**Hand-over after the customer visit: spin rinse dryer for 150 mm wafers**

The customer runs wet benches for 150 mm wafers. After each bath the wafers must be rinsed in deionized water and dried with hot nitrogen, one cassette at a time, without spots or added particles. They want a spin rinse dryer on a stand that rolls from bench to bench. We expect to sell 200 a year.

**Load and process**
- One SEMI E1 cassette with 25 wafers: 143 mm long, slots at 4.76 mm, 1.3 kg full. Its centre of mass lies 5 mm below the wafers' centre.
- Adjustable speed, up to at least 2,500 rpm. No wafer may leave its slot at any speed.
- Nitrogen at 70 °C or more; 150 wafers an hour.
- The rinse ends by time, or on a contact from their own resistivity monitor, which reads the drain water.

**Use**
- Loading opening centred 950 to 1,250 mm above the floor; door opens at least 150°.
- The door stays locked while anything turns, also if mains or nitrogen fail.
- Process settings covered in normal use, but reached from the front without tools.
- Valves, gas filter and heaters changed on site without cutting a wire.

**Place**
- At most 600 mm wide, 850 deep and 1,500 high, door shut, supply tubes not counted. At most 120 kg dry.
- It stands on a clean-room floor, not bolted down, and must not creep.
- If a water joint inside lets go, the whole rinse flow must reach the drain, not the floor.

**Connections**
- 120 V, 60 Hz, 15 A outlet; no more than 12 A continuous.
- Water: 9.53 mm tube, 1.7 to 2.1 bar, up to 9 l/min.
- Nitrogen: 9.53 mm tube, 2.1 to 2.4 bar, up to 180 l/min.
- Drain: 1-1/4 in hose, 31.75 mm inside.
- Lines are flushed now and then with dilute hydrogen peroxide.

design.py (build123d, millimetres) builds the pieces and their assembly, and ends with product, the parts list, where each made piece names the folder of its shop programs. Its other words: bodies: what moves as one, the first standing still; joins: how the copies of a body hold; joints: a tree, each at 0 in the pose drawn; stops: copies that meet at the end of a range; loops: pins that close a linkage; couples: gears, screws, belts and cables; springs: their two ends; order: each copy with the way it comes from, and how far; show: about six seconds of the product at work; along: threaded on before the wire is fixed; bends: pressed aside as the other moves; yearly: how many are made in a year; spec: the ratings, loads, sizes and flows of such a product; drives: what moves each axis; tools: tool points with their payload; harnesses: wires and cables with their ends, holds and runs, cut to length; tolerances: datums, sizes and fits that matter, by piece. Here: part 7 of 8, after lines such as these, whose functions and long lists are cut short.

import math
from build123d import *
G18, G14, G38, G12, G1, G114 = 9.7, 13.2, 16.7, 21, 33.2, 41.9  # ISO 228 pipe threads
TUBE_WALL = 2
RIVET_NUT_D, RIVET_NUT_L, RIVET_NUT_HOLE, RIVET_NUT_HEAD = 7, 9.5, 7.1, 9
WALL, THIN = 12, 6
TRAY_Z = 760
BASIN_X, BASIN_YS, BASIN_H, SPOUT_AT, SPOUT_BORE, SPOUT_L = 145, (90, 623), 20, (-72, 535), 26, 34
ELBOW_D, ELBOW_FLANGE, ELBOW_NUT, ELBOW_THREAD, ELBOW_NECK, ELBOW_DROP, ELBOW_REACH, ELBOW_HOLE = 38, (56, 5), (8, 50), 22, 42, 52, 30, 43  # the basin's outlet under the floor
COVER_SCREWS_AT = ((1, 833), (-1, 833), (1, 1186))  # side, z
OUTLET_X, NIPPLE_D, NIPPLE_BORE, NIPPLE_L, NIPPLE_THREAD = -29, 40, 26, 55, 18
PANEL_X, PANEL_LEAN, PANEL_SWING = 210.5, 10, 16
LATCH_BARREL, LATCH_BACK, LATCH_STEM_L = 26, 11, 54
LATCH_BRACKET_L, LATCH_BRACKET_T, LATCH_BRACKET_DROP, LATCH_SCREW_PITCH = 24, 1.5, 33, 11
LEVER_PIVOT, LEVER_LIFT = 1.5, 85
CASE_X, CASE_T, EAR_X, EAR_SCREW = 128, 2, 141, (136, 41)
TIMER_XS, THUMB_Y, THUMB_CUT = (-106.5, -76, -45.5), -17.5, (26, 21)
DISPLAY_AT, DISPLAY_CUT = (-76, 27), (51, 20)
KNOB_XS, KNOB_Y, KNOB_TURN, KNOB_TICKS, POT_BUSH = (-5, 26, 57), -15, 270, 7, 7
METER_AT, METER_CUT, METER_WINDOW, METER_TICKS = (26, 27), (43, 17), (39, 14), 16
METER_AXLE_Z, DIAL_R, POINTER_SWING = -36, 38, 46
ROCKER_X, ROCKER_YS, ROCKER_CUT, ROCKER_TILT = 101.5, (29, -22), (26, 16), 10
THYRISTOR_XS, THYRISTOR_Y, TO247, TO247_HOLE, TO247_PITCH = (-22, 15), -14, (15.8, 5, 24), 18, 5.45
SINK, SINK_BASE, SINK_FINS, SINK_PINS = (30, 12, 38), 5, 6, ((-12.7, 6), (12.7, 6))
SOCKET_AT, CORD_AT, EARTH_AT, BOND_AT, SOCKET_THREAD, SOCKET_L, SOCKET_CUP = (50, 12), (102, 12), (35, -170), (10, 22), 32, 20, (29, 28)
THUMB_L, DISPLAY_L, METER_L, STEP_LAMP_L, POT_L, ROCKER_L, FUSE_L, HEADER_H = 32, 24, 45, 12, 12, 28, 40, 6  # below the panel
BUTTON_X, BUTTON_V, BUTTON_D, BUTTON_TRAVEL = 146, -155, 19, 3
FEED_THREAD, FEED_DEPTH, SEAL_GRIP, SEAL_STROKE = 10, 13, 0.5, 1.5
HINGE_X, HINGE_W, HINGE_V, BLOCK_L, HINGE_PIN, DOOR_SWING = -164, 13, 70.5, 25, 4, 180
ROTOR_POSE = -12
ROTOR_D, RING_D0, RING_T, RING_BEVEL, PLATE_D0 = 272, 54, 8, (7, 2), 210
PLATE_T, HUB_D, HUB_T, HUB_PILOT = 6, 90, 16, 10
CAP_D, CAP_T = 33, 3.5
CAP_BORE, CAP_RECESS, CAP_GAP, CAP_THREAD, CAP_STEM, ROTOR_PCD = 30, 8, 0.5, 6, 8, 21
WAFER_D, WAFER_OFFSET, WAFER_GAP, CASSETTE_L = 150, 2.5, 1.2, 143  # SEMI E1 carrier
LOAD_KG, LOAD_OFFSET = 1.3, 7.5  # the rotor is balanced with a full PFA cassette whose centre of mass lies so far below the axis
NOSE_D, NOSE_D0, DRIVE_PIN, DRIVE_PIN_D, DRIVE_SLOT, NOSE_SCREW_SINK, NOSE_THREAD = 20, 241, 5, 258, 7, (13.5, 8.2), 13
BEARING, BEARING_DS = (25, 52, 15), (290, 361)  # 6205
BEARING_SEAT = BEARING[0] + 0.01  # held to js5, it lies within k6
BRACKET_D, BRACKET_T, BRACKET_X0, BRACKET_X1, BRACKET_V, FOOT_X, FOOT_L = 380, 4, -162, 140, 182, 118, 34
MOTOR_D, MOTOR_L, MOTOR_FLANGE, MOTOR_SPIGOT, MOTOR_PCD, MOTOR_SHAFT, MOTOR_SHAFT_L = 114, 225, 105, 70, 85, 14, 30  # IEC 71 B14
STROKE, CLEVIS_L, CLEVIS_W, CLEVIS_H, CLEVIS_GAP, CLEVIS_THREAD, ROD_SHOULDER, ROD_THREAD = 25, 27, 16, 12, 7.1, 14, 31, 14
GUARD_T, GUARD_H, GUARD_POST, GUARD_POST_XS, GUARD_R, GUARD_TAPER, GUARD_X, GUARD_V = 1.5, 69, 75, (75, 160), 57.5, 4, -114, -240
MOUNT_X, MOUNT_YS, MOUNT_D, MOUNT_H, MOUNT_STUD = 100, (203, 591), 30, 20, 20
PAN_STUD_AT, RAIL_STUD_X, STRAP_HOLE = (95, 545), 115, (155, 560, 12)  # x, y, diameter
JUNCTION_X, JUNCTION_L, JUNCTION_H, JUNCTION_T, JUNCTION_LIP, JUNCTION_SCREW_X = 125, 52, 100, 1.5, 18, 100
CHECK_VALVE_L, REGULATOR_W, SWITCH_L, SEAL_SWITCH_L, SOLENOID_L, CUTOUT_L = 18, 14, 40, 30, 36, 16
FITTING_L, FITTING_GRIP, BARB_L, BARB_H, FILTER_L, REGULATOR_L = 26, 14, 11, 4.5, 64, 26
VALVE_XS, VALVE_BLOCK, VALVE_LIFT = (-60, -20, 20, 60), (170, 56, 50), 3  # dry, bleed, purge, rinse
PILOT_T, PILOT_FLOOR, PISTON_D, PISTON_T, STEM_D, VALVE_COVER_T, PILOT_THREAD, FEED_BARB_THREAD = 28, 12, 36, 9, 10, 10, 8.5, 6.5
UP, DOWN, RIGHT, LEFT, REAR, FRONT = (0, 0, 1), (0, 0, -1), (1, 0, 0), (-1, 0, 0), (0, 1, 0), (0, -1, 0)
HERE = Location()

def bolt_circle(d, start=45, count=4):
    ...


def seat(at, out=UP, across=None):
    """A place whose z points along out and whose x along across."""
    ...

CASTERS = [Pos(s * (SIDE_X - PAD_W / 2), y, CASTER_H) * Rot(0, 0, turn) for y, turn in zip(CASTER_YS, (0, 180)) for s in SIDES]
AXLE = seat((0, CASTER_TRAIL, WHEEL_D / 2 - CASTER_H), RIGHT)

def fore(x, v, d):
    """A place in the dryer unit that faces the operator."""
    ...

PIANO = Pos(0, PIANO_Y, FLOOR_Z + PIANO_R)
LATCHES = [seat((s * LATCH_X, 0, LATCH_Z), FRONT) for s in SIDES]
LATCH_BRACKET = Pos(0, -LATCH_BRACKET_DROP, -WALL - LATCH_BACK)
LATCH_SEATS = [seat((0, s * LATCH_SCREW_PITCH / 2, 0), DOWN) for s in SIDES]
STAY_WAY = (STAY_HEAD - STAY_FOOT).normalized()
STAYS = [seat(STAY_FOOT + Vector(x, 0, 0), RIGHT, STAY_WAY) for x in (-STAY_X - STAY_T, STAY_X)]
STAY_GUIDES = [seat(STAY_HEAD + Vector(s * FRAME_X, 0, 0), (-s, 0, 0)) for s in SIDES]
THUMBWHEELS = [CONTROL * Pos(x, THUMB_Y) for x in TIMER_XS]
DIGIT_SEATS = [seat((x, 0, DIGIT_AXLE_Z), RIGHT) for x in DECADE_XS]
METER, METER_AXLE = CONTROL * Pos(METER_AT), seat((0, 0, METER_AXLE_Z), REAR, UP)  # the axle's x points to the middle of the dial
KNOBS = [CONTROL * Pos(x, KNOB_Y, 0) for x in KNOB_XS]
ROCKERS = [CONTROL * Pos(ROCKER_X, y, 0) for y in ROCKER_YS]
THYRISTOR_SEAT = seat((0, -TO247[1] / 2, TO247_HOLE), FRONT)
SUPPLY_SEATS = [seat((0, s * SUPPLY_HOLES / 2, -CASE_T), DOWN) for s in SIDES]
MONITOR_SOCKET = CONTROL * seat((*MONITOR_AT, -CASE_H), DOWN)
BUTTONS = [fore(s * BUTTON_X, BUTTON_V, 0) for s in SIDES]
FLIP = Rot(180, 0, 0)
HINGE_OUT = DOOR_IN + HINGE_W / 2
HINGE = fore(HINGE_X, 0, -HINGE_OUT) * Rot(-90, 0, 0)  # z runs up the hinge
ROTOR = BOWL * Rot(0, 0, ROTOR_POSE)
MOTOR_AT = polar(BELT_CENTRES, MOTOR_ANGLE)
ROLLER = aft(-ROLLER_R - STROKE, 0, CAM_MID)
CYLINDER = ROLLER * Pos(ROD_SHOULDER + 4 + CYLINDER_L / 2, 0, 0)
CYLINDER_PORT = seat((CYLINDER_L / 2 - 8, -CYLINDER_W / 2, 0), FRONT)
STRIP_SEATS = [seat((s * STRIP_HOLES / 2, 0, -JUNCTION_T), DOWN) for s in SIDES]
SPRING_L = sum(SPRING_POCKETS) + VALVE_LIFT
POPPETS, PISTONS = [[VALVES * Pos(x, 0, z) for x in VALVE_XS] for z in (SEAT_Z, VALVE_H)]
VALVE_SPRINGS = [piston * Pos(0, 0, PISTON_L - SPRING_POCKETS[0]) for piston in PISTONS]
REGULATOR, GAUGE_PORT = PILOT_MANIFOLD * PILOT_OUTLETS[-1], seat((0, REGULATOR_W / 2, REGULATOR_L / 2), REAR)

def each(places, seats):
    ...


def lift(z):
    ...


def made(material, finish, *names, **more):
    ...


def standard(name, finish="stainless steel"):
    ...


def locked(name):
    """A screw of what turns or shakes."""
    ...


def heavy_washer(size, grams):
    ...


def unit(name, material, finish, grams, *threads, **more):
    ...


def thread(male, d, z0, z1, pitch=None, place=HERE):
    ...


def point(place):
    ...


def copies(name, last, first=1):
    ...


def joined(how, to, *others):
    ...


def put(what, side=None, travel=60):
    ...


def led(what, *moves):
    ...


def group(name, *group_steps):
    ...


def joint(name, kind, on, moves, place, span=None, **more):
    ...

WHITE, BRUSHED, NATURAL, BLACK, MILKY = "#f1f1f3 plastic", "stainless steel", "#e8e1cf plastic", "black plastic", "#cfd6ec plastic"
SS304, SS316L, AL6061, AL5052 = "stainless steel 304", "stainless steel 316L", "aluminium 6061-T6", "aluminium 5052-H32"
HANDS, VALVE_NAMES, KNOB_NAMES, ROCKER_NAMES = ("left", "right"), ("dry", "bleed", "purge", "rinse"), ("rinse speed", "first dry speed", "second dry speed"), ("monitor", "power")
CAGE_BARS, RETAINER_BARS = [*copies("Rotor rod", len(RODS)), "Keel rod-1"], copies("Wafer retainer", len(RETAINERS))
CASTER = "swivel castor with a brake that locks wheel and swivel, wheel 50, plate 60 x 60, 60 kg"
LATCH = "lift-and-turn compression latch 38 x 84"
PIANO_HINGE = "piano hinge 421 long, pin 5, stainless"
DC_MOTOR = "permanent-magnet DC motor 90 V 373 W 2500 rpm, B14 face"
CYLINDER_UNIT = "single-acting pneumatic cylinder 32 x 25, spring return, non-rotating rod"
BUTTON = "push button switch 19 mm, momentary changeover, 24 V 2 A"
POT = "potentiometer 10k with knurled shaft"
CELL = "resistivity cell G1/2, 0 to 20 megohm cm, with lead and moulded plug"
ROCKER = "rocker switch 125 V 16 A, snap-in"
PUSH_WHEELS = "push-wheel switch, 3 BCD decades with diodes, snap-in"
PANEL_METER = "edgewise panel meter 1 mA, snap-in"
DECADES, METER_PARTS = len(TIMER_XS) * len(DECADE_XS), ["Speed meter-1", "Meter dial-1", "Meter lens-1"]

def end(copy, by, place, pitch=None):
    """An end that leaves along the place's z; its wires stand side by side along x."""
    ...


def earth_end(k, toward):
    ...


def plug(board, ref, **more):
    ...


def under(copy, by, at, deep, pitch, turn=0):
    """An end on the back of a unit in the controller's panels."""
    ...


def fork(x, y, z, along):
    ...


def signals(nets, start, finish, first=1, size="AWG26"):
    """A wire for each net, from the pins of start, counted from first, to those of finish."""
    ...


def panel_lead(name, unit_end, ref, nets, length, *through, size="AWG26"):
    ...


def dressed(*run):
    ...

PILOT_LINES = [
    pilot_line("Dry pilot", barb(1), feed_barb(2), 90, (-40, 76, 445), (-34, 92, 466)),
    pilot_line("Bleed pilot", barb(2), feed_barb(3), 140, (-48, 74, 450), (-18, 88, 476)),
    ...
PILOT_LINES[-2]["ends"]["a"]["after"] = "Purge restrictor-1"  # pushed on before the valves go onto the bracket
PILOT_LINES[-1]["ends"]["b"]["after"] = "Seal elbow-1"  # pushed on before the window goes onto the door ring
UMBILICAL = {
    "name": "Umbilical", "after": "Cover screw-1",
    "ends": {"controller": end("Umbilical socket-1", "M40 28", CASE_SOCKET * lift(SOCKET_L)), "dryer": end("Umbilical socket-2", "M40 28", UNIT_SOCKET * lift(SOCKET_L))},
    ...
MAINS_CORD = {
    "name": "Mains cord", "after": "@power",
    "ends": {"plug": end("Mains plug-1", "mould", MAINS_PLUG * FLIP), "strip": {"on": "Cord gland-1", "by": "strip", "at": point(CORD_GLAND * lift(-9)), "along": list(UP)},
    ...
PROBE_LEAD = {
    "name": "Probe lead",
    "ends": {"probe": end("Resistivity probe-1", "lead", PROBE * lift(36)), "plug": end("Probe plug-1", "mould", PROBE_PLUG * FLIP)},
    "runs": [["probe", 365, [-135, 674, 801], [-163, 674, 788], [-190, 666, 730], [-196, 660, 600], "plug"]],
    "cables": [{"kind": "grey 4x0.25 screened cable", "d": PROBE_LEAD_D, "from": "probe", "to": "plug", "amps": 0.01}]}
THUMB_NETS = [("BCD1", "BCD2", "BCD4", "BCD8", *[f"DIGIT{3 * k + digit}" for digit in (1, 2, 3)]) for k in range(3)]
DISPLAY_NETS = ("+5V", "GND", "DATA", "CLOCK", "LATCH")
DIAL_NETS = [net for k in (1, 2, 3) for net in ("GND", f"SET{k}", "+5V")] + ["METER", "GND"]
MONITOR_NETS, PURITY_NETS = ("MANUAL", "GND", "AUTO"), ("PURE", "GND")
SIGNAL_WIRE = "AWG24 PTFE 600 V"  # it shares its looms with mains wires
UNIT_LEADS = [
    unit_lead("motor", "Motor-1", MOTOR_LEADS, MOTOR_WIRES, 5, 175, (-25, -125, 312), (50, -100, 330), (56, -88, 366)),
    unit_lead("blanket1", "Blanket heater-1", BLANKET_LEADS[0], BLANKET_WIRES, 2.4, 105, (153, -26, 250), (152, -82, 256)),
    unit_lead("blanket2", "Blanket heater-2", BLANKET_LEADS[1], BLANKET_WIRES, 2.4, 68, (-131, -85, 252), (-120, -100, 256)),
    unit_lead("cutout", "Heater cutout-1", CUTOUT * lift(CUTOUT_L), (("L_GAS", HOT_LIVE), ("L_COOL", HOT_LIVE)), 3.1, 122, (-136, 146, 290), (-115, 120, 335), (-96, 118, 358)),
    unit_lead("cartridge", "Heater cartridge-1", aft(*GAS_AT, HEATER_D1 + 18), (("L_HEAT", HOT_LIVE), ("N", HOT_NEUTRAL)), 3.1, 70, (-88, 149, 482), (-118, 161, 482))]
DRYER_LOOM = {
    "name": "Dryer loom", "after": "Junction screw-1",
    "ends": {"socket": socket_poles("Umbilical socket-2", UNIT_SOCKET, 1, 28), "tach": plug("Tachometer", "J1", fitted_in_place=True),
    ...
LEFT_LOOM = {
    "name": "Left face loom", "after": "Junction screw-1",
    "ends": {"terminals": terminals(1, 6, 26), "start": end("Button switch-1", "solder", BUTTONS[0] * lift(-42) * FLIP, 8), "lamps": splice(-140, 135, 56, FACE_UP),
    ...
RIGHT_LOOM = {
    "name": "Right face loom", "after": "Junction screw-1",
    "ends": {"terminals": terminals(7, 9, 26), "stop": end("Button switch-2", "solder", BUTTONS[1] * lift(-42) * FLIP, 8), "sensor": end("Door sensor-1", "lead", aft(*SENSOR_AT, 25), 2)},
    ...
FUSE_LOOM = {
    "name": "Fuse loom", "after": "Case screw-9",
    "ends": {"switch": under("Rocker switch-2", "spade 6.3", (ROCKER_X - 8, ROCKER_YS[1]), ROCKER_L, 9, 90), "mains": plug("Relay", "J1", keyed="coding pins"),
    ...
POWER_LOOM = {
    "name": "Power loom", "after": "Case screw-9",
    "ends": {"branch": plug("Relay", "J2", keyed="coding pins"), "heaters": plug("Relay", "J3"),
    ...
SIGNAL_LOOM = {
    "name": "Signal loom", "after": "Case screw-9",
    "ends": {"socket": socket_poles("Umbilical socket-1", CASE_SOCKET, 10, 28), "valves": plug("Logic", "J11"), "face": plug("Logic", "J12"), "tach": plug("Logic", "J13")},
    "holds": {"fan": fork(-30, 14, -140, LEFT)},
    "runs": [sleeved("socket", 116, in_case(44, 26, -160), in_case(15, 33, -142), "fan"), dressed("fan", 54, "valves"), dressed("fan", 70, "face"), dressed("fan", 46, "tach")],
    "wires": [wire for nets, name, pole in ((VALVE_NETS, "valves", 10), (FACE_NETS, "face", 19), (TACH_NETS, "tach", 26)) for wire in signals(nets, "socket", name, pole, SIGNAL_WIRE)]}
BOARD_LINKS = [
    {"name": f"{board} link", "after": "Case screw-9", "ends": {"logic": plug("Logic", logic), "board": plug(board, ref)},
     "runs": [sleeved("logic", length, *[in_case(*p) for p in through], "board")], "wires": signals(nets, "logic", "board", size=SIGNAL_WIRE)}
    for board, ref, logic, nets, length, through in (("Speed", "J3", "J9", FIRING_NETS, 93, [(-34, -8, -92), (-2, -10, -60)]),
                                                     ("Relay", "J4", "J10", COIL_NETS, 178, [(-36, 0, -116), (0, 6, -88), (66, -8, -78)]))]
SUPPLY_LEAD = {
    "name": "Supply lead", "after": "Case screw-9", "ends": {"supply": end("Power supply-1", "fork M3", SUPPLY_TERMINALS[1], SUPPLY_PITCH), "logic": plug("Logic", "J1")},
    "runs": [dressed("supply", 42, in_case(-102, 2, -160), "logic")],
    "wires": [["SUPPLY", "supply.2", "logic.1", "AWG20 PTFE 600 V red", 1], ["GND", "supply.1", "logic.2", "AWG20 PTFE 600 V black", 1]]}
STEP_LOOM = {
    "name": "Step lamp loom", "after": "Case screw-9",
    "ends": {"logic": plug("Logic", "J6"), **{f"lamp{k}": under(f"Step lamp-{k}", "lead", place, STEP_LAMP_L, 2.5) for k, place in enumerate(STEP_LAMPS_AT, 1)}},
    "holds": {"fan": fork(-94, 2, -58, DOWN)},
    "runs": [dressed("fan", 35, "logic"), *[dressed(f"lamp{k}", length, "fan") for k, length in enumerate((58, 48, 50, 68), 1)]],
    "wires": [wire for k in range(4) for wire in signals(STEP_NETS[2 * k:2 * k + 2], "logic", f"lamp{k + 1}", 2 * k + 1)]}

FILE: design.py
DIAL_LOOM = {
    "name": "Dial loom", "after": "Case screw-9",
    "ends": {"logic": plug("Logic", "J7"), "meter": under("Speed meter-1", "solder", METER_AT, METER_L, 12),
             **{f"dial{k}": under(f"Potentiometer-{k}", "solder", (x, KNOB_Y + 3), POT_L, 5) for k, x in enumerate(KNOB_XS, 1)}},
    "holds": {"fan": fork(-16, 8, -56, LEFT)},
    "runs": [dressed("fan", 51, "logic"), dressed("meter", 49, "fan"), *[dressed(f"dial{k}", length, "fan") for k, length in enumerate((49, 64, 88), 1)]],
    "wires": [*[wire for k in range(3) for wire in signals(DIAL_NETS[3 * k:3 * k + 3], "logic", f"dial{k + 1}", 3 * k + 1)], *signals(DIAL_NETS[9:], "logic", "meter", 10)]}

PANEL_LEADS = [
    *[panel_lead(f"Timer lead {k}", under(f"Thumbwheel switch-{k}", "JST PH 7", (x, THUMB_Y), THUMB_L, 2), f"J{k + 1}", nets, length)
      for k, (x, nets, length) in enumerate(zip(TIMER_XS, THUMB_NETS, (25, 25, 28)), 1)],
    panel_lead("Display lead", under("Time display-1", "JST PH 5", DISPLAY_AT, DISPLAY_L, 2), "J5", DISPLAY_NETS, 87, (-75, 20, -62)),
    panel_lead("Purity lead", {**end("Monitor socket-1", "solder", MONITOR_SOCKET * lift(-9) * FLIP, 3), "after": "Monitor nut-1"}, "J15", PURITY_NETS, 46, (-115, -12, -176), size=SIGNAL_WIRE),
    panel_lead("Monitor lead", under("Rocker switch-1", "spade 4.8", (ROCKER_X, ROCKER_YS[0]), ROCKER_L, 8), "J8", MONITOR_NETS, 224, (85, 34, -70), (-30, 32, -80), (-55, 10, -72),
               size="AWG22 PTFE 600 V")]

EARTH_STRAP = {
    "name": "Earth strap", "after": "Mount nut-3", "ends": {"pan": earth_end(4, REAR), "frame": earth_end(5, RIGHT)},
    "runs": [dressed("pan", 174, [112, 572, 815], [140, 568, 826], [*STRAP_HOLE[:2], TRAY_Z + 15], [*STRAP_HOLE[:2], TRAY_Z - THIN], "frame")],
    "wires": [["PE", "pan.1", "frame.1", "2.5 mm2 green-yellow flex"]]}


product = {
    "name": "Spin rinse dryer",
    "yearly": 200,
    "pieces": {
        **made(SS304, BRUSHED, "Base side", "Base front", "Base rear", "Front upright", "Rear upright", "Top rail", "Tray rail", "Rail sleeve", "Frame tie", "Caster pad"),
        **made("PP", WHITE, "Floor", "Tray", "Curb", "Basin side", "Basin end", "Basin spout", "Jamb", "Deck", "Sill", "Left side", "Right side", "Ledge", "Ledge lip", "Shroud side", "Shroud top"),
        **made("PP", WHITE, "Rear plate", "Rear cheek", "Rear cap", "Lug", "Bay back", "Bay side", "Bay floor", "Exhaust patch", "Rear rib"),
        **made("PP", WHITE, "Drain box wall", "Probe wall", "Drain box side", "Drain box floor", "Weir", "Drain nipple"),
        **made("PP", WHITE, "Front panel", "Pocket side", "Pocket top", "Pocket strap", "Door ring"),
        **made("silicone", "#c8503a rubber", "Cushion", "Manifold gasket"),
        **made(SS304, BRUSHED, "Latch bracket", "Pawl", "Stay", "Stay bracket", "Stay bush", "Upper hinge block", "Hinge bar", "Hinge leaf", "Door handle", "Magnet post"),
        **made(SS304, BRUSHED, "Lower hinge block", threads=[thread(False, 6, -HINGE_W / 2, HINGE_W / 2, place=seat((0, 0, HINGE_OUT), REAR))]),
        **made("stainless steel 17-4PH", BRUSHED, "Lower hinge pin", threads=[thread(True, 6, -HINGE_W - 7, 0)]),
        **made(AL5052, "aluminium", "Controller case", "Front lid", "Rear lid", "Timer panel", "Speed panel", "Power panel", "Sensor bracket", "Belt guard"),
        **made(SS316L, BRUSHED, "Faceplate", "Saddle", "Heater body", "Heater inlet", "Heater flange", "Drain screen"),
        **made(SS316L, "polished stainless steel", "Bowl rim", "Bowl shell", "Trough", "Trough end", "Bowl back", "Drain stub", "Seal adapter", "Manifold pad"),
        **made(SS316L, "polished stainless steel", "Rotor ring", "Rotor rod", "Keel rod", "Wafer retainer", "Retainer post", "Drive plate"),
        **made(SS316L, "polished stainless steel", "Rotor plate", threads=[thread(False, CAP_THREAD, -CAP_RECESS, -HUB_T)]),
        **made(SS316L, "polished stainless steel", "Hub cap", threads=[thread(True, CAP_THREAD, -CAP_RECESS - 2, -CAP_RECESS - CAP_STEM)]),
        **made("PVDF", NATURAL, "Spray manifold", "Valve block", "Pilot block", "Valve cover"),
        **made(SS316L, BRUSHED, "Poppet", "Diaphragm cup"),
        **made("acetal (POM)", WHITE, "Valve piston", "Hinge bush"),
        **made("PC", "clear", "Window"),
        **made("rubber FKM", "#efe6dc rubber", "Door seal"),
        **made("rubber FKM", "black rubber", "Diaphragm", "Poppet tip"),
        **made("stainless steel 17-4PH", BRUSHED, "Spindle", "Cam"),
        **made(SS304, BRUSHED, "Bearing sleeve", "Seal spacer", "Notched disc", "Drive bracket", "Brace", "Valve spring", "Motor slide"),
        **made(AL6061, "aluminium", "Case rail", "Bearing housing", "Spindle pulley", "Motor pulley", "Cylinder block", "Clevis", "Solenoid manifold"),
        **made("mild steel S235", "#d3d9cb paint", "Chassis pan"),
        **made(AL5052, "#d3d9cb paint", "Junction box", "Junction cover"),
        **made("FR4", "green plastic", "Tachometer board", "Speed board", "Relay board", "Logic board"),

        "Caster bolt": locked("ISO4017 M6x10"),
        "Saddle bolt": locked("ISO4017 M6x10"),
        "Foot bolt": standard("ISO4017 M6x16"),
        "Motor bolt": locked("ISO4017 M6x12"),
        "Motor screw": locked("ISO10642 M6x16"),
        "Brace bolt": standard("ISO4017 M6x16"),
        "Mount bolt": locked("ISO4017 M8x45"),
        "Rail screw": standard("ISO10642 M3x8"),
        "Door screw": standard("ISO4762 M3x30"),
        "Floor screw": standard("ISO10642 M5x16"),
        "Cover screw": standard("ISO10642 M5x16"),
        "Side screw": standard("ISO10642 M5x25"),
        "Board screw": locked("ISO7045 M3x6"),
        "Supply screw": standard("ISO10642 M3x6"),
        "Sink screw": standard("ISO7045 M3x10"),
        "Resistor screw": standard("ISO7045 M4x12"),
        "Case screw": standard("ISO7045 M3x8"),
        "Junction screw": locked("ISO7045 M4x8"),
        "Guard screw": locked("ISO7045 M4x8"),
        "Latch screw": standard("ISO7045 M4x10"),
        "Ear screw": standard("ISO7045 M4x12"),
        "Piano base screw": standard("ISO7045 M5x20"),
        "Balance screw": locked("ISO7045 M5x6"),
        "Poppet screw": locked("ISO4762 M3x20"),
        "Bracket screw": locked("ISO4762 M4x8"),
        "Solenoid screw": locked("ISO4762 M4x10"),
        "Heater screw": locked("ISO4762 M4x10"),
        "Manifold screw": locked("ISO4762 M4x30"),
        "Valve screw": standard("ISO4762 M4x50"),
        "Cylinder screw": locked("ISO4762 M4x70"),
        "Block screw": locked("ISO4762 M5x12"),
        "Valve foot screw": standard("ISO4762 M5x16"),
        "Rotor bolt": locked("ISO4762 M5x16"),
        "Nose screw": locked("ISO4762 M8x16"),
        "Housing screw": locked("ISO4762 M6x16"),
        "Flange screw": locked("ISO4762 M6x20"),
        "Pulley screw": locked("ISO4026 M4x6"),
        "Piano leaf screw": standard("WOOD 3.5x20"),
        "Stay screw": standard("TAPPING 3.5x9.5"),
        "Bush screw": standard("TAPPING 4.2x16"),
        "Earth stud": standard("STUD M4x15"),
        "Earth nut": standard("ISO4032 M4"),
        "Resistor nut": standard("ISO4032 M4"),
        "Eyelet nut": standard("ISO10511 M4"),
        "Stay nut": standard("ISO7040 M5"),
        "Foot nut": standard("ISO7040 M6"),
        "Brace nut": standard("ISO7040 M6"),
        "Mount nut": standard("ISO7040 M8"),
        "Sensor nut": standard("ISO4035 M5"),
        "Jam nut": standard("ISO4035 M6"),
        "Clevis nut": standard("ISO4035 M6"),
        "Pawl nut": standard("ISO4035 M8"),
        "Spindle nut": standard("ISO7040 M16x1.5"),
        "Poppet washer": standard("ISO7089 M3"),
        "Bush washer": standard("ISO7089 M4"),
        "Manifold washer": standard("ISO7089 M4"),
        "Motor washer": standard("ISO7089 M6"),
        "Spindle washer": standard("ISO7089 M16"),
        "Upper hinge pin": standard("ISO2338 4x24"),
        "Roller pin": standard("ISO2338 5x16"),
        "Drive pin": standard("ISO2338 5x30"),
        "Clinch nut": standard("CLINCH M4"),
        "Standoff": standard("STANDOFF M3x8"),
        "Magnet": standard("MAGNET 5x3"),
        "Bumper": standard("FOOT 8x3", "black rubber"),
        "Door bumper": standard("FOOT 8x3", "black rubber"),
        "Gland": unit("cable gland M12x1.5 for 2 to 6 mm", "PA6", BLACK, 3, thread(True, 12, 0, -8, 1.5)),
        "Cord gland": standard("GLAND M16", BLACK),
        # all O-rings are of FKM; the pistons' are greased
        "Stem ring": standard("ORING 7x1.5", "black rubber"),
        "Nose ring": standard("ORING 10x1.5", "black rubber"),
        "Piston ring": standard("ORING 33x1.5", "black rubber"),
        "Bearing outer ring": standard("BEARING 6205", "steel"),
        "Bearing inner ring": standard("BEARING 6205", "steel"),
        "Cam roller": standard("BEARING 625", "steel"),
        "Roller inner ring": standard("BEARING 625", "steel"),

        "Caster plate": unit(CASTER, "steel", "zinc steel", 110),
        "Caster fork": unit(CASTER, "steel", "zinc steel", 90),
        "Caster wheel": unit(CASTER, "PA6", BLACK, 45),
        "Rivet nut": unit("countersunk blind rivet nut M5", SS304, BRUSHED, 1.6, thread(False, 5, -TUBE_WALL - 1.5, -RIVET_NUT_L), set=True),
        "Piano hinge base": unit(PIANO_HINGE, SS304, BRUSHED, 250),
        "Piano hinge leaf": unit(PIANO_HINGE, SS304, BRUSHED, 110),
        "Latch housing": unit(LATCH, "zinc", "#77787a paint", 110, *[thread(False, 4, -LATCH_BRACKET_T, -LATCH_BACK - 2, place=LATCH_BRACKET * s) for s in LATCH_SEATS]),
        "Latch stem": unit(LATCH, "steel", "zinc steel", 25, thread(True, 8, -LATCH_STEM_L, -WALL - 14)),
        "Latch lever": unit(LATCH, "zinc", "#77787a paint", 55),
        "Stay pin": unit("shoulder screw 6 x 2.5, M5, nickel-plated", "brass", BRUSHED, 4, thread(True, 5, 0, -10)),
        "Bar screw": unit("cross-recess countersunk screw DIN 965 M4x8 with locking patch", SS304, BRUSHED, 1, thread(True, 4, -2.5, -8)),
        "Leaf screw": unit("cross-recess countersunk screw DIN 965 M4x16", SS304, BRUSHED, 1.7, thread(True, 4, -2.5, -16)),
        "Shroud screw": unit("countersunk nylon screw M5x50", "PA6", WHITE, 1.2, thread(True, 5, -3.1, -50)),
        "Union": unit("union G1 with gasket and hose tail 32", "PVC", "#2e3036 plastic", 280, thread(False, G1, 0, NIPPLE_THREAD + 2)),
        "Outlet hose": unit("PVC hose 31.75 x 41.3, 150 long", "PVC", "clear", 100),
        "Drain hose": unit("PVC hose 31.75 x 41.3, 326 long", "PVC", "#8d97a3 plastic", 220),
        "Leak hose": unit("PVC hose 31.75 x 41.3, 610 long", "PVC", "clear", 410),
        "Leak elbow": unit("bulkhead elbow G1-1/4 with two hose tails 32", "PP", WHITE, 90, thread(True, G114, 0, ELBOW_THREAD)),
        "Elbow nut": unit("back nut G1-1/4", "PP", WHITE, 6, thread(False, G114, 0, ELBOW_NUT[0])),
        "Hose clamp": unit("worm-drive hose clip 32-50", SS304, BRUSHED, 20),
        "Resistivity probe": unit(CELL, "PVDF", BLACK, 60, thread(True, G12, 0, -13)),
        "Thumbwheel switch": unit(PUSH_WHEELS, "ABS", "#33343c plastic", 19),
        "Digit wheel": unit(PUSH_WHEELS, "acetal (POM)", "#d5d5da plastic", 1),
        "Time display": unit("serial LED display, 3 digits, 5 V 0.5 W, snap-in", "ABS", BLACK, 25),
        "Step lamp": unit("LED indicator 5 V 0.05 W, snap-in", "PC", "#3a1c1c plastic", 1),
        "Speed meter": unit(PANEL_METER, "PC", "#5d5b5c plastic", 33),
        "Meter dial": unit(PANEL_METER, "ABS", WHITE, 0.5),
        "Meter pointer": unit(PANEL_METER, "aluminium", "black paint", 0.5),
        "Meter lens": unit(PANEL_METER, "PC", "clear", 0.7),
        "Potentiometer": unit(POT, "zinc", "zinc steel", 8, thread(True, POT_BUSH, -CASE_T, 3, 0.75)),
        "Potentiometer shaft": unit(POT, "aluminium", "aluminium", 2),
        "Potentiometer nut": unit("panel nut M7x0.75", "steel", "zinc steel", 1, thread(False, POT_BUSH, 0, 2, 0.75)),
        "Knob": unit("push-on pointer knob 19", "ABS", BLACK, 3),
        "Rocker switch": unit(ROCKER, "PA6 V0", BLACK, 12),
        "Rocker": unit(ROCKER, "PA6 V0", "#d5d5da plastic", 2),
        "Fuse holder": unit("panel fuse holder 6.3 x 32 with slow-blow fuse, snap-in", "PBT-GF30 V0", "#33343c plastic", 12),
        "Power supply": unit("enclosed power supply 120 V to 24 V 25 W", "aluminium", "aluminium", 190, *[thread(False, 3, -CASE_T, -CASE_T - 6, place=s) for s in SUPPLY_SEATS]),
        "Brake resistor": unit("aluminium-clad resistor 12 ohm 100 W", "aluminium", "brass", 115),
        "Thyristor": unit("thyristor 30TPS08, 800 V 20 A, TO-247", "copper", BLACK, 6),
        "Heat sink": unit("heat sink 30 x 12 x 38 with solder pins, 12 K/W", "aluminium", "black paint", 18, thread(False, 3, -TO247[1], -TO247[1] - SINK_BASE, place=THYRISTOR_SEAT)),
        "Umbilical socket": unit("circular panel socket M40 IP67, 9 power and 19 signal poles, 250 V 10 A, with potting cup", "PA6 V0", BLACK, 45, thread(True, SOCKET_THREAD, 0, -12, 1.5)),
        "Socket nut": unit("lock nut M32x1.5", "PA6", BLACK, 2, thread(False, SOCKET_THREAD, 0, 5, 1.5)),
        "Monitor socket": unit("panel socket M8, 3 poles, 30 V", "brass", BRUSHED, 6, thread(True, 8, 0, -9, 0.5)),
        "Monitor nut": unit("panel nut M8x0.5", "brass", BRUSHED, 1, thread(False, 8, 0, 2.5, 0.5)),
        "Terminal strip": unit("12 spring terminals 2.5 mm2 on a 15 mm rail", "PA6 V0", "#9a9da1 plastic", 75, *[thread(False, 4, -JUNCTION_T, -JUNCTION_T - 8, place=s) for s in STRIP_SEATS]),
        "Grommet": unit("open grommet for a hole of 25", "rubber EPDM", "black rubber", 4),
        "Lead grommet": unit("grommet for a hole of 9.5", "rubber EPDM", "black rubber", 0.5),
        "Light barrier": unit("slotted light barrier ITR9608-F", "PC", BLACK, 0.7),
        **{f"{name} earth stud": unit("weld stud ISO 13918 PT M4x12", SS304, BRUSHED, 1.3, thread(True, 4, 0.8, 12)) for name in ("Frame", "Bowl")},
        "Tie mount": unit("self-adhesive cable tie mount 19 x 19", "PA6", WHITE, 0.8),
        "Tie tab": unit("screw-on cable tie mount M4", "PA6", WHITE, 0.4),
        "Mains plug": unit("moulded mains plug NEMA 5-15, 125 V 15 A", "PVC", BLACK, 35),
        "Probe plug": unit(CELL, "PVC", BLACK, 12),
        "Heater lamp": unit("panel lamp 8 mm amber 24 V 0.5 W, snap-in", "PC", "#d9a21b plastic", 3),
        "Power lamp": unit("panel lamp 8 mm red 24 V 0.5 W, snap-in", "PC", "#8e1622 plastic", 3),
        "Door lamp": unit("panel lamp 8 mm green 24 V 0.5 W, snap-in", "PC", "#12703a plastic", 3),
        "Hold lamp": unit("panel lamp 8 mm green 24 V 0.5 W, snap-in", "PC", "#12703a plastic", 3),
        "Button switch": unit(BUTTON, "PC", "#dcdcdc plastic", 16, thread(True, BUTTON_D, 0, -14, 1)),
        "Start button": unit(BUTTON, "PC", "#14603f plastic", 2),
        "Stop button": unit(BUTTON, "PC", "#9c1f2e plastic", 2),
        "Button nut": unit("panel nut M19x1", "brass", "zinc steel", 5, thread(False, BUTTON_D, 0, 4, 1)),
        "Door sensor": unit("reed sensor M5, 24 V 0.2 A", SS304, BLACK, 4, thread(True, 5, 0, -25)),
        "Window spacer": unit("spacer washer 3.2 x 10 x 3", "PA6", WHITE, 0.3),
        "Blanket heater": unit("silicone heating blanket 152 x 197, 120 V 290 W with thermostat and thermal fuse", "silicone", "#b5442e rubber", 90),
        "Water nozzle": unit("full-cone spray nozzle G1/8, 0.95 l/min at 2 bar", "PVDF", NATURAL, 3, thread(True, G18, 0, -6)),
        "Gas nozzle": unit("gas nozzle G1/8, 18 l/min at 2 bar", "PVDF", NATURAL, 3, thread(True, G18, 0, -6)),
        "Bowl seal": unit("springless shaft seal 35 x 47 x 7 FKM", "rubber FKM", "black rubber", 10),
        "Fluid seal": unit("magnetic-fluid seal cartridge 30 x 52 x 20", SS304, BRUSHED, 200),
        "Wave spring": unit("bearing preload wave spring 44 x 51.4, 180 N", "spring steel", "steel", 4),
        "Spindle key": unit("parallel key DIN 6885 A 6x6x40", "steel", "steel", 11),
        "Motor key": unit("parallel key DIN 6885 A 5x5x20", "steel", "steel", 4),
        "Motor": unit(DC_MOTOR, "steel", "black paint", 8600, *[thread(False, 6, 0, -14, place=Pos(p)) for p in bolt_circle(MOTOR_PCD)]),
        "Motor shaft": unit(DC_MOTOR, "steel", "steel", 95),
        "Belt": unit("cogged V-belt ZX 625", "rubber CR", "black rubber", 40),
        "Guard post": unit("hexagon spacer M4 x 75, male and female, with locking patch", SS304, BRUSHED, 25, thread(True, 4, 0, -6), thread(False, 4, GUARD_POST, GUARD_POST - 10)),
        "Cylinder": unit(CYLINDER_UNIT, "aluminium", "black paint", 260, thread(False, 5, 0, -6, place=CYLINDER_PORT)),
        "Cylinder rod": unit(CYLINDER_UNIT, SS304, BRUSHED, 70, thread(True, 6, 0, ROD_THREAD)),
        "Roller washer": unit("small washer 5.3 x 9 x 1, ISO 7092", SS304, BRUSHED, 0.3),
        "Heater washer": heavy_washer(4, 1.2),
        "Valve foot washer": heavy_washer(5, 2.4),
        "Mount washer": heavy_washer(8, 9.2),
        **{name: unit(f"PTFE sealing washer {size}, 1 thick", "PTFE", WHITE, grams)
           for name, size, grams in (("Port washer", "G1/8", 0.2), ("Fitting washer", "G1/4", 0.3), ("Cartridge washer", "G3/8", 0.35), ("Probe washer", "G1/2", 0.5))},
        "Shock mount": unit("high-damping rubber mount 30 x 20, loss factor 0.25, M8 male and female", "rubber NR", "black rubber", 42, thread(False, 8, 0, 11), thread(True, 8, MOUNT_H, MOUNT_H + MOUNT_STUD)),
        "Gland nut": unit("lock nut M12x1.5", "PA6", BLACK, 0.5, thread(False, 12, 0, 5, 1.5)),
        "Cord gland nut": unit("lock nut M16x1.5", "PA6", BLACK, 1, thread(False, 16, 0, 5, 1.5)),
        "Port plug": unit("plug G1/8", "PVDF", NATURAL, 2, thread(True, G18, 0, -7)),
        "Gallery plug": unit("plug M5 with sealing ring", "brass", BRUSHED, 2, thread(True, 5, 0, -4)),
        "Gas filter": unit("in-line gas filter 0.05 um, G1/4", "PVDF", WHITE, 45, thread(True, G14, 0, -9), thread(False, G14, FILTER_L, FILTER_L - 12)),
        "Pressure switch": unit("pressure switch G1/8, 0.3 to 2 bar, 125 V 5 A, IP67, with Deutsch DT04-2P socket", "PBT-GF30 V0", BLACK, 40, thread(True, G18, 0, -7)),
        "Seal switch": unit("pressure switch M5 with sealing ring, closes at 1 bar, 24 V 0.5 A, with JST PA socket", "PBT-GF30 V0", BLACK, 10, thread(True, 5, 0, -4)),
        "Tube fitting": unit("compression fitting G1/4 for 3/8 in tube", "PVDF", NATURAL, 10, thread(True, G14, 0, -9)),
        "Barb": unit("swivel elbow M5 with sealing ring and hose nut for tube 3 x 2", "brass", BRUSHED, 2, thread(True, 5, 0, -4)),
        "Feed barb": unit("elbow R1/8, PTFE-taped, with hose nut for tube 3 x 2", "PVDF", NATURAL, 2, thread(True, G18, 0, -FEED_BARB_THREAD)),
        "Purge connector": unit("straight connector R1/8, PTFE-taped, with hose nut for tube 3 x 2", "PVDF", NATURAL, 2, thread(True, G18, 0, -FEED_BARB_THREAD)),
        "Purge restrictor": unit("elbow R1/8 with orifice 0.4, PTFE-taped, with hose nut for tube 3 x 2", "PVDF", NATURAL, 2, thread(True, G18, 0, -FEED_BARB_THREAD)),
        "Check valve": unit("in-line check valve R1/8, male and female, PTFE-taped, opens at 0.03 bar", "PVDF", NATURAL, 5,
                            thread(True, G18, 0, -FEED_BARB_THREAD), thread(False, G18, CHECK_VALVE_L, CHECK_VALVE_L - PILOT_THREAD)),
        "Bulkhead barb": unit("bulkhead elbow M5 with hose nut for tube 3 x 2", SS304, BRUSHED, 3, thread(True, 5, 0, -4)),
        "Seal elbow": unit("swivel elbow M5 x 10 with sealing ring and hose nut for tube 3 x 2", SS304, BRUSHED, 3, thread(True, 5, 0, -FEED_THREAD)),
        "Seal regulator": unit("pressure regulator with swivel stud M5 and gauge port, preset to 1.3 bar, free return flow", "brass", BRUSHED, 32,
                               thread(True, 5, 0, -4), *[thread(False, 5, 0, -5.5, place=port) for port in (lift(REGULATOR_L), GAUGE_PORT)]),
        "Seal valve": unit("bistable 3/2 solenoid pilot valve, two coils 24 V 0.7 W, manual override, M5 stud, JST PA socket", "brass", BRUSHED, 60, thread(True, 5, 0, -5)),
        "Solenoid valve": unit("3/2 solenoid pilot valve 24 V 0.7 W, M5 stud, JST PA socket", "brass", BRUSHED, 55, thread(True, 5, 0, -5)),
        "Heater cartridge": unit("screw-in cartridge heater 9.5 x 150, 120 V 375 W with thermostat", "stainless steel 316", BRUSHED, 110, thread(True, G38, 0, -10)),
        "Heater cutout": unit("thermal cut-out 100 C with manual reset, 125 V 10 A, M4 stud, potted leads", "bakelite", BLACK, 6, thread(True, 4, 0, -3.5)),
        "Heater jacket": unit("self-adhesive silicone foam insulating tape, wound 6 thick", "foam", "#b5442e rubber", 15),
        "Rinse tube": unit("PFA tube 9.53 x 6.35, 132 long", "PFA", MILKY, 11, flexible=True),
        "Gas tube": unit("PFA tube 9.53 x 6.35, 1240 long", "PFA", MILKY, 105, flexible=True),
        "Water tube": unit("PFA tube 9.53 x 6.35, 2550 long", "PFA", MILKY, 215, flexible=True),
        **{name: unit("cable tie 4 x 100", "PA6", WHITE, 1, flexible=True) for name in ("Tube tie", "Tee tie")},
        "Supply tee": unit("compression tee for 3/8 in tube", "PP", BLACK, 22),
    },
    "bodies": {
        "frame": ["Base front-1"],  # with the dryer unit, which floats on its four rubber mounts
        "rotor": ["Spindle-1", "Rotor ring-1", "Rotor plate-1", *CAGE_BARS, *RETAINER_BARS, *copies("Retainer post", 2), *copies("Balance screw", 2),
                  *copies("Rotor bolt", 4), "Hub cap-1", "Drive plate-1", "Nose screw-1", "Nose ring-1", "Drive pin-1", *copies("Bearing inner ring", 2), "Bearing sleeve-1", "Spindle key-1",
                  "Spindle pulley-1", "Notched disc-1", "Cam-1", "Spindle washer-1", "Spindle nut-1"],
        "armature": ["Motor shaft-1", "Motor key-1", "Motor pulley-1", "Pulley screw-1"],
        "plunger": ["Cylinder rod-1", "Clevis nut-1", "Clevis-1", "Roller pin-1", "Roller inner ring-1", *copies("Roller washer", 2)],
        "roller": ["Cam roller-1"],
        "door": ["Door ring-1", "Hinge bar-1", *copies("Hinge bush", 2), "Hinge leaf-1", "Door handle-1", *copies("Bar screw", 3), *copies("Leaf screw", 7), "Magnet post-1", "Magnet-1",
                 "Window-1", "Door seal-1", "Seal elbow-1", *copies("Window spacer", 4), *copies("Door screw", 4), *copies("Door bumper", 2)],
        "panel": ["Front panel-1", "Piano hinge leaf-1", *copies("Piano leaf screw", 6), *copies("Pocket side", 2), "Pocket top-1", "Pocket strap-1", *copies("Latch housing", 2),
                  *copies("Latch bracket", 2), *copies("Latch screw", 4), *copies("Stay bracket", 2), *copies("Stay screw", 4), *copies("Stay pin", 2), *copies("Stay nut", 2),
                  "Controller case-1", *copies("Case rail", 4), *copies("Rail screw", 8), "Front lid-1", "Rear lid-1", *copies("Case screw", 11), *copies("Ear screw", 4),
                  "Timer panel-1", "Speed panel-1", "Power panel-1", *copies("Thumbwheel switch", 3), "Time display-1", *copies("Step lamp", 4), *METER_PARTS,
                  *copies("Potentiometer", 3), *copies("Potentiometer nut", 3), *copies("Rocker switch", 2), *copies("Fuse holder", 2),
                  *copies("Thyristor", 2), *copies("Heat sink", 2), *copies("Sink screw", 2),
                  "Speed board-1", "Relay board-1", "Logic board-1", *copies("Standoff", 14, 3), *copies("Board screw", 14, 3), "Power supply-1", *copies("Supply screw", 2),
                  "Brake resistor-1", *copies("Resistor screw", 2), *copies("Resistor nut", 2), "Umbilical socket-1", "Socket nut-1", "Earth stud-1", "Earth nut-1", "Earth stud-3", "Earth nut-3",
                  "Eyelet nut-1", "Eyelet nut-3", *copies("Tie mount", 12, 11), "Monitor socket-1", "Monitor nut-1", "Cord gland-1", "Cord gland nut-1"],
        **{f"{hand} pawl": [f"Latch stem-{k}", f"Pawl-{k}", *copies("Pawl nut", 2 * k, 2 * k - 1)] for k, hand in enumerate(HANDS, 1)},
        **{f"{hand} lever": [f"Latch lever-{k}"] for k, hand in enumerate(HANDS, 1)},
        **{f"{hand} stay": [f"Stay-{k}"] for k, hand in enumerate(HANDS, 1)},
        **{f"{name} poppet": [f"{piece}-{k}" for piece in ("Poppet", "Poppet tip", "Diaphragm cup", "Valve piston", "Stem ring", "Piston ring", "Poppet washer", "Poppet screw")] for k, name in enumerate(VALVE_NAMES, 1)},
        **{f"{name} knob": [f"Potentiometer shaft-{k}", f"Knob-{k}"] for k, name in enumerate(KNOB_NAMES, 1)},
        **{f"{name} rocker": [f"Rocker-{k}"] for k, name in enumerate(ROCKER_NAMES, 1)},
        **{f"decade {k}": [f"Digit wheel-{k}"] for k in range(1, DECADES + 1)},
        "pointer": ["Meter pointer-1"],
        "start button": ["Start button-1"],
        "stop button": ["Stop button-1"],
        **{f"fork {k}": [f"Caster fork-{k}"] for k in range(1, 5)},
        **{f"wheel {k}": [f"Caster wheel-{k}"] for k in range(1, 5)},
    },
    "joins": [
        # TIG
        *[j for k in (1, 2) for j in (
            *joined("weld", f"Base side-{k}", "Base front-1", "Base rear-1", f"Front upright-{k}", f"Rear upright-{k}", f"Caster pad-{k}", f"Caster pad-{k + 2}"),
            *joined("weld", f"Front upright-{k}", f"Top rail-{k}", "Tray rail-1", "Frame tie-1"),
            *joined("weld", f"Rear upright-{k}", f"Top rail-{k}", "Tray rail-2"),
            *joined("weld", f"Tray rail-{k}", *copies("Rail sleeve", 2 * k, 2 * k - 1)))],
        *joined("weld", "Bowl rim-1", "Faceplate-1", "Bowl shell-1", "Trough end-1"),
        *joined("weld", "Bowl shell-1", "Trough-1", "Bowl back-1", "Saddle-1", *copies("Manifold pad", 2)),
        *joined("weld", "Bowl back-1", "Trough-1", "Drain stub-1", "Seal adapter-1"),
        ["Trough end-1", "Trough-1", "weld"],
        *[j for plate in ("Rotor ring-1", "Rotor plate-1") for j in joined("weld", plate, *CAGE_BARS)],
        *joined("weld", "Rotor ring-1", *copies("Retainer post", 2)),
        *[j for k, bar in enumerate(RETAINER_BARS, 1) for j in joined("weld", bar, f"Retainer post-{k}", "Rotor plate-1")],
        *joined("weld", "Heater body-1", "Heater inlet-1", "Heater flange-1"),
        ["Magnet post-1", "Door handle-1", "weld"], ["Frame earth stud-1", "Tray rail-2", "weld"], ["Bowl earth stud-1", "Bowl back-1", "weld"],
        # hot gas
        *joined("weld", "Tray-1", *copies("Curb", 2), *copies("Jamb", 2), *copies("Basin side", 2), *copies("Basin end", 2), "Basin spout-1"),
        *[j for side in copies("Basin side", 2) for j in joined("weld", side, *copies("Basin end", 2))],
        *joined("weld", "Deck-1", "Sill-1", *copies("Jamb", 2)),
        *[j for k, side in enumerate(("Left side-1", "Right side-1"), 1) for j in (*joined("weld", side, f"Ledge-{k}", f"Ledge lip-{k}"), [f"Ledge lip-{k}", f"Ledge-{k}", "weld"])],
        *joined("weld", "Shroud top-1", *copies("Shroud side", 2)),
        *joined("weld", "Rear plate-1", *copies("Rear cheek", 2), "Rear cap-1", "Bay side-1", "Bay floor-1", "Exhaust patch-1", "Rear rib-1", "Probe wall-1", "Drain box side-1", "Drain box floor-1"),
        *joined("weld", "Rear cap-1", *copies("Lug", 2), *copies("Rear cheek", 2), "Bay back-1"),
        *joined("weld", "Bay back-1", "Bay side-1", "Bay floor-1", "Rear cheek-1"), ["Rear rib-1", "Bay floor-1", "weld"],
        *joined("weld", "Drain box wall-1", "Probe wall-1", "Drain box side-1"),
        *joined("weld", "Drain box floor-1", "Drain box wall-1", "Probe wall-1", "Drain box side-1", "Drain nipple-1"),
        *joined("weld", "Weir-1", "Rear plate-1", "Drain box floor-1", "Drain box wall-1"),
        *joined("weld", "Front panel-1", *copies("Pocket side", 2), "Pocket top-1"),
        *[j for side in copies("Pocket side", 2) for j in joined("weld", side, "Pocket top-1", "Pocket strap-1")],

        *joined("stake", "Base rear-1", *copies("Rivet nut", 2)), *joined("stake", "Base front-1", *copies("Rivet nut", 23, 18)),
        *[j for k, post in enumerate(("Front upright-1", "Rear upright-1", "Front upright-2", "Rear upright-2"), 1) for j in joined("stake", post, *copies("Rivet nut", 3 * k + 2, 3 * k))],
        *[[nut, "Rear upright-2" if side > 0 else "Rear upright-1", "stake"] for nut, (side, _) in zip(copies("Rivet nut", 17, 15), COVER_SCREWS_AT)],
        ["Drain screen-1", "Drain box floor-1", "rests"], ["Mains plug-1", "Floor-1", "rests"],
        ["Cushion-1", "Rear upright-1", "glue"], ["Tie mount-15", "Top rail-1", "glue"],
        ["Magnet-1", "Magnet post-1", "glue"], *joined("glue", "Door handle-1", *copies("Door bumper", 2)), ["Heater jacket-1", "Heater body-1", "glue"],
        *joined("glue", "Faceplate-1", *copies("Bumper", 2), *copies("Tie mount", 5)),
        *joined("glue", "Drive bracket-1", *copies("Tie mount", 7, 6), "Tie mount-10", "Tie mount-13", *copies("Tie mount", 18, 16)),
        *joined("glue", "Bowl back-1", *copies("Tie mount", 9, 8)),
        *joined("glue", "Controller case-1", *copies("Tie mount", 12, 11)),
        *joined("glue", "Cylinder-1", "Tie mount-14"),
        *joined("glue", *METER_PARTS),  # the meter comes as one closed unit
        *joined("glue", "Bowl shell-1", *copies("Blanket heater", 2)),
        *joined("snap", "Faceplate-1", "Heater lamp-1", "Power lamp-1", "Door lamp-1", "Hold lamp-1"),
        *joined("snap", "Timer panel-1", *copies("Thumbwheel switch", 3), "Time display-1", *copies("Step lamp", 4)),
        *joined("snap", "Speed panel-1", "Speed meter-1"),
        *joined("snap", "Power panel-1", *copies("Rocker switch", 2), *copies("Fuse holder", 2)),
        *[[f"Knob-{k}", f"Potentiometer shaft-{k}", "press"] for k in (1, 2, 3)],
        *joined("press", "Hinge bar-1", *copies("Hinge bush", 2)),
        *joined("press", "Junction box-1", *copies("Clinch nut", 4)),
        *joined("press", "Controller case-1", "Earth stud-1", "Earth stud-3"), ["Earth stud-2", "Drive bracket-1", "press"], ["Earth stud-4", "Chassis pan-1", "press"],
        *joined("press", "Front lid-1", *copies("Standoff", 14, 3)),
        ["Light barrier-1", "Tachometer board-1", "solder"], *joined("solder", "Speed board-1", *copies("Thyristor", 2), *copies("Heat sink", 2)),
        *joined("press", "Sensor bracket-1", *copies("Standoff", 2)),
        *joined("press", "Spindle-1", "Drive pin-1", *copies("Bearing inner ring", 2)),
        ["Upper hinge pin-1", "Upper hinge block-1", "press"],
        *joined("press", "Roller pin-1", "Clevis-1", "Roller inner ring-1"),
        ["Bowl seal-1", "Seal adapter-1", "press"],
        *[[f"Poppet tip-{k}", f"Poppet-{k}", "overmould"] for k in range(1, 5)],
        *joined("tie", "Water tube-1", *copies("Tube tie", 3), "Tee tie-1"),
        # the soft hoses stretch over their tails, and the clips hold them there
        ["Drain hose-1", "Drain stub-1", "press"], ["Hose clamp-1", "Drain hose-1", "clamp"],
        ["Outlet hose-1", "Union-1", "press"], ["Hose clamp-2", "Outlet hose-1", "clamp"],

        *joined("press", "Leak hose-1", "Basin spout-1", "Leak elbow-1"), *joined("clamp", "Leak hose-1", *copies("Hose clamp", 4, 3)),
        # the fittings' nuts squeeze their ferrules onto the tubes, and can be undone
        *joined("crimp", "Rinse tube-1", "Tube fitting-1", "Tube fitting-3"),
        *joined("crimp", "Gas tube-1", "Tube fitting-6", "Supply tee-1"),
        ["Tube fitting-5", "Water tube-1", "crimp"], ["Tube fitting-2", "Heater body-1", "crimp"], ["Tube fitting-4", "Heater inlet-1", "crimp"],
    ],
    "joints": [
        joint("spin", "hinge", "frame", "rotor", fore(0, 0, BEARING_DS[0])),
        joint("motor", "hinge", "frame", "armature", fore(*MOTOR_AT, BRACKET_D)),
        joint("positioner", "slide", "frame", "plunger", CYLINDER * seat((0, 0, 0), LEFT), [0, STROKE], after={"spin": -ROTOR_POSE}),
        joint("roller", "hinge", "plunger", "roller", ROLLER),
        # the seal is blown up against the bowl's bore and locks the door; seal valve and check valve keep it so if mains or nitrogen fail. It is drawn vented and has no joint
        joint("door", "hinge", "frame", "door", HINGE * FLIP, [0, DOOR_SWING], holds_by="hand"),
        # the pawls hold the panel shut and the stays hold it open; a lever that is folded into its housing locks its latch
        joint("panel", "hinge", "frame", "panel", PIANO * seat((0, 0, 0), RIGHT), [0, PANEL_SWING], holds_by="hand",
              after={"left lever": LEVER_LIFT, "right lever": LEVER_LIFT, "left latch": 90, "right latch": 90}),
        *[j for hand, latch, turn, stay in zip(HANDS, LATCHES, (FLIP, HERE), STAYS) for j in (
            joint(f"{hand} latch", "hinge", "panel", f"{hand} pawl", latch * turn, [0, 90], after={f"{hand} lever": LEVER_LIFT}, holds_by="hand"),
            joint(f"{hand} lever", "hinge", f"{hand} pawl", f"{hand} lever", latch * seat((0, 0, LEVER_PIVOT), LEFT), [0, LEVER_LIFT], holds_by="hand"),
            joint(f"{hand} stay", "hinge", "panel", f"{hand} stay", stay))],
        *[joint(f"{name} valve", "slide", "frame", f"{name} poppet", poppet, [0, VALVE_LIFT]) for name, poppet in zip(VALVE_NAMES, POPPETS)],
        *[joint(name, "slide", "frame", f"{name} button", button * FLIP, [0, BUTTON_TRAVEL]) for name, button in zip(("start", "stop"), BUTTONS)],
        *[joint(name, "hinge", "panel", f"{name} knob", knob * FLIP, [-KNOB_TURN / 2, KNOB_TURN / 2]) for name, knob in zip(KNOB_NAMES, KNOBS)],
        # the monitor's rocker also rests in the middle
        *[joint(f"{name} switch", "hinge", "panel", f"{name} rocker", rocker * seat((0, 0, 0), REAR), [-ROCKER_TILT, ROCKER_TILT]) for name, rocker in zip(ROCKER_NAMES, ROCKERS)],
        *[joint(f"digit {k}", "hinge", "panel", f"decade {k}", place) for k, place in enumerate(each(THUMBWHEELS, DIGIT_SEATS), 1)],
        joint("meter", "hinge", "panel", "pointer", METER * METER_AXLE, [0, POINTER_SWING], holds_by="load"),
        *[j for k, caster in enumerate(CASTERS, 1) for j in (
            joint(f"swivel {k}", "hinge", "frame", f"fork {k}", caster),
            joint(f"wheel {k}", "hinge", f"fork {k}", f"wheel {k}", caster * AXLE))],
    ],
    "stops": [
        {"joint": "door", "at": 0, "between": ["Door bumper-1", "Bowl rim-1"]},
        {"joint": "door", "at": DOOR_SWING, "between": ["Door ring-1", "Shroud side-1"]},
        {"joint": "panel", "at": 0, "between": ["Front panel-1", "Deck-1"]},
        {"joint": "panel", "at": PANEL_SWING, "between": ["Stay-1", "Stay bush-1"]},
        {"joint": "positioner", "at": STROKE, "between": ["Cam roller-1", "Cam-1"]},
    ],
    "bends": [[f"Diaphragm-{k}", f"Poppet-{k}"] for k in range(1, 5)],
    "loops": [{"type": "slot", "between": [f"{hand} stay", "frame"], "at": point(guide), "axis": list(RIGHT), "along": list(STAY_WAY)} for hand, guide in zip(HANDS, STAY_GUIDES)],
    "couples": [{"follows": "motor", "drive": "spin", "between": ["Motor pulley-1", "Spindle pulley-1"], "belt": "Belt-1"}],
    "springs": [{"copy": f"Valve spring-{k}", "from": [f"{name} poppet", point(place)], "to": ["frame", point(place * lift(SPRING_L))]}
                for k, (name, place) in enumerate(zip(VALVE_NAMES, VALVE_SPRINGS), 1)],
    "drives": [
        # 373 W at 2500 rpm are 1.42 N m; the belt of 63 : 56 makes that 1.25 N m at 2812 rpm. It is braked on a resistor, which holds nothing at rest
        {"joint": "spin", "by": ["Motor-1", "Motor shaft-1"], "rated": 1.25, "peak": 2.5, "speed": 2800 * 6, "brake": False},
        # 2.1 bar on a piston of 32, less its spring; on the cam's lever of 4.5 that is 0.65 N m, against about 0.35 of seals, belt and brushes
        {"joint": "positioner", "by": ["Cylinder-1", "Cylinder rod-1"], "rated": 145, "peak": 170, "speed": 50, "brake": False},
        # 2.1 bar on the ring between piston and stem; the spring shuts with 93 N, against 61 N of gas under the diaphragm, and resists with 122 N at full lift
        *[{"joint": f"{name} valve", "by": ["Pilot block-1", f"Valve piston-{k}"], "rated": 197, "peak": 225, "speed": 30, "brake": False} for k, name in enumerate(VALVE_NAMES, 1)],
    ],
    # Supplies
    #   120 V 60 Hz 15 A   plug, mains cord, two-pole rocker switch; a 7 A fuse for the motor, an 8 A fuse for the blankets, a 5 A fuse on the relay board for the gas heater.
    #                      The blankets are off while the motor takes more than 2.5 A, so that the whole stays under 12 A
    #   0 to 90 V DC 5 A   speed board, behind the relay board's run relay, which the stop button, the door sensor, the nitrogen switch and the seal switch drop
    #   24 V 1 A           power supply; 5 V 0.5 A from it on the logic board
    # Loads and inputs, by their poles in the umbilical
    #   1         earth, from the cord by the controller's case to the drive bracket and on to the bowl; a strap takes it from the pan to the frame
    #   2, 3      motor 90 V 5 A: speed board; its brake relay lays the motor on the brake resistor
    #   4 to 7    two blankets 120 V 2.4 A each, with thermostat and thermal fuse: relay board
    #   8, 9      gas heater 120 V 3.1 A, in series with the second pressure switch and the cut-out: relay board
    #   10 to 18  24 V, seven coils of 30 mA, and the seal switch in series with the nitrogen switch: logic board
    #   19 to 25  four lamps of 20 mA, start, stop and door sensor, by the junction box: logic board
    #   26 to 28  5 V, 0 V and pulses of the tachometer board: logic board
    # Each pole takes one wire, and each unit unplugs from the dryer loom: motor, blankets, cut-out and cartridge at a sealed plug pair, switches and coils at their own sockets.
    # The probe's lead ends in a plug for a monitor that stands apart; its contact ends the rinse through the monitor socket.
    "harnesses": [*PILOT_LINES, UMBILICAL, MAINS_CORD, PROBE_LEAD, DRYER_LOOM, *UNIT_LEADS, LEFT_LOOM, RIGHT_LOOM, EARTH_STRAP,
                  FUSE_LOOM, POWER_LOOM, SUPPLY_LEAD, SIGNAL_LOOM, *BOARD_LINKS, STEP_LOOM, DIAL_LOOM, *PANEL_LEADS],
    "tolerances": {"Spindle": {"features": [{"at": [BEARING_SEAT / 2, 0, BEARING_DS[0] + BEARING[2] / 2 - NOSE_D0], "size": "js5"}]}},
    "tools": [{"on": "Rotor plate-1", "at": point(ROTOR * Pos(0, -LOAD_OFFSET, CAP_GAP + CAP_T + CASSETTE_L / 2 - PLATE_D0)), "payload_kg": LOAD_KG}],  # a PFA cassette with 25 wafers
    "order": [
        # frame
        put("Base side-1"), put("Base front-1", FRONT), put("Base rear-1", REAR), put("Base side-2", RIGHT),
        put(copies("Caster pad", 4), DOWN),
        put(copies("Front upright", 2) + copies("Rear upright", 2), UP),
        put(["Tray rail-1", "Frame tie-1"], FRONT, 80), put("Tray rail-2", REAR, 80), put("Frame earth stud-1", FRONT), put("Earth nut-5", FRONT),
        put(copies("Rail sleeve", 4), UP), put(copies("Top rail", 2), UP, 80),
        put(copies("Rivet nut", 2) + copies("Rivet nut", 23, 18), UP), put(copies("Rivet nut", 8, 3), LEFT), put(copies("Rivet nut", 14, 9), RIGHT), put(copies("Rivet nut", 17, 15), REAR),
        *[put([f"Caster plate-{k}", f"Caster fork-{k}", f"Caster wheel-{k}"], DOWN) for k in range(1, 5)],
        put(copies("Caster bolt", 16), DOWN, 80),
        put("Floor-1", FRONT, 700), put(copies("Floor screw", 2), UP, 30),
        group("tray", put("Tray-1"), put(copies("Curb", 2) + copies("Basin side", 2), UP), put(copies("Basin end", 2), UP), put(copies("Jamb", 2), UP), put("Deck-1", UP), put("Sill-1", UP)),
        put("@tray", FRONT, 700), put("Basin spout-1", DOWN),
        put(copies("Shock mount", 4), UP), put(copies("Mount washer", 4), DOWN), put(copies("Mount bolt", 4), DOWN, 50),
        group("leak hose", put("Leak hose-1"), put("Hose clamp-3", UP), put("Hose clamp-4", DOWN)), led("@leak hose", (0, 0, -SPOUT_L), (0, 250, 0)),
        put("Elbow nut-1", REAR, 200), put("Leak elbow-1", DOWN, 80),
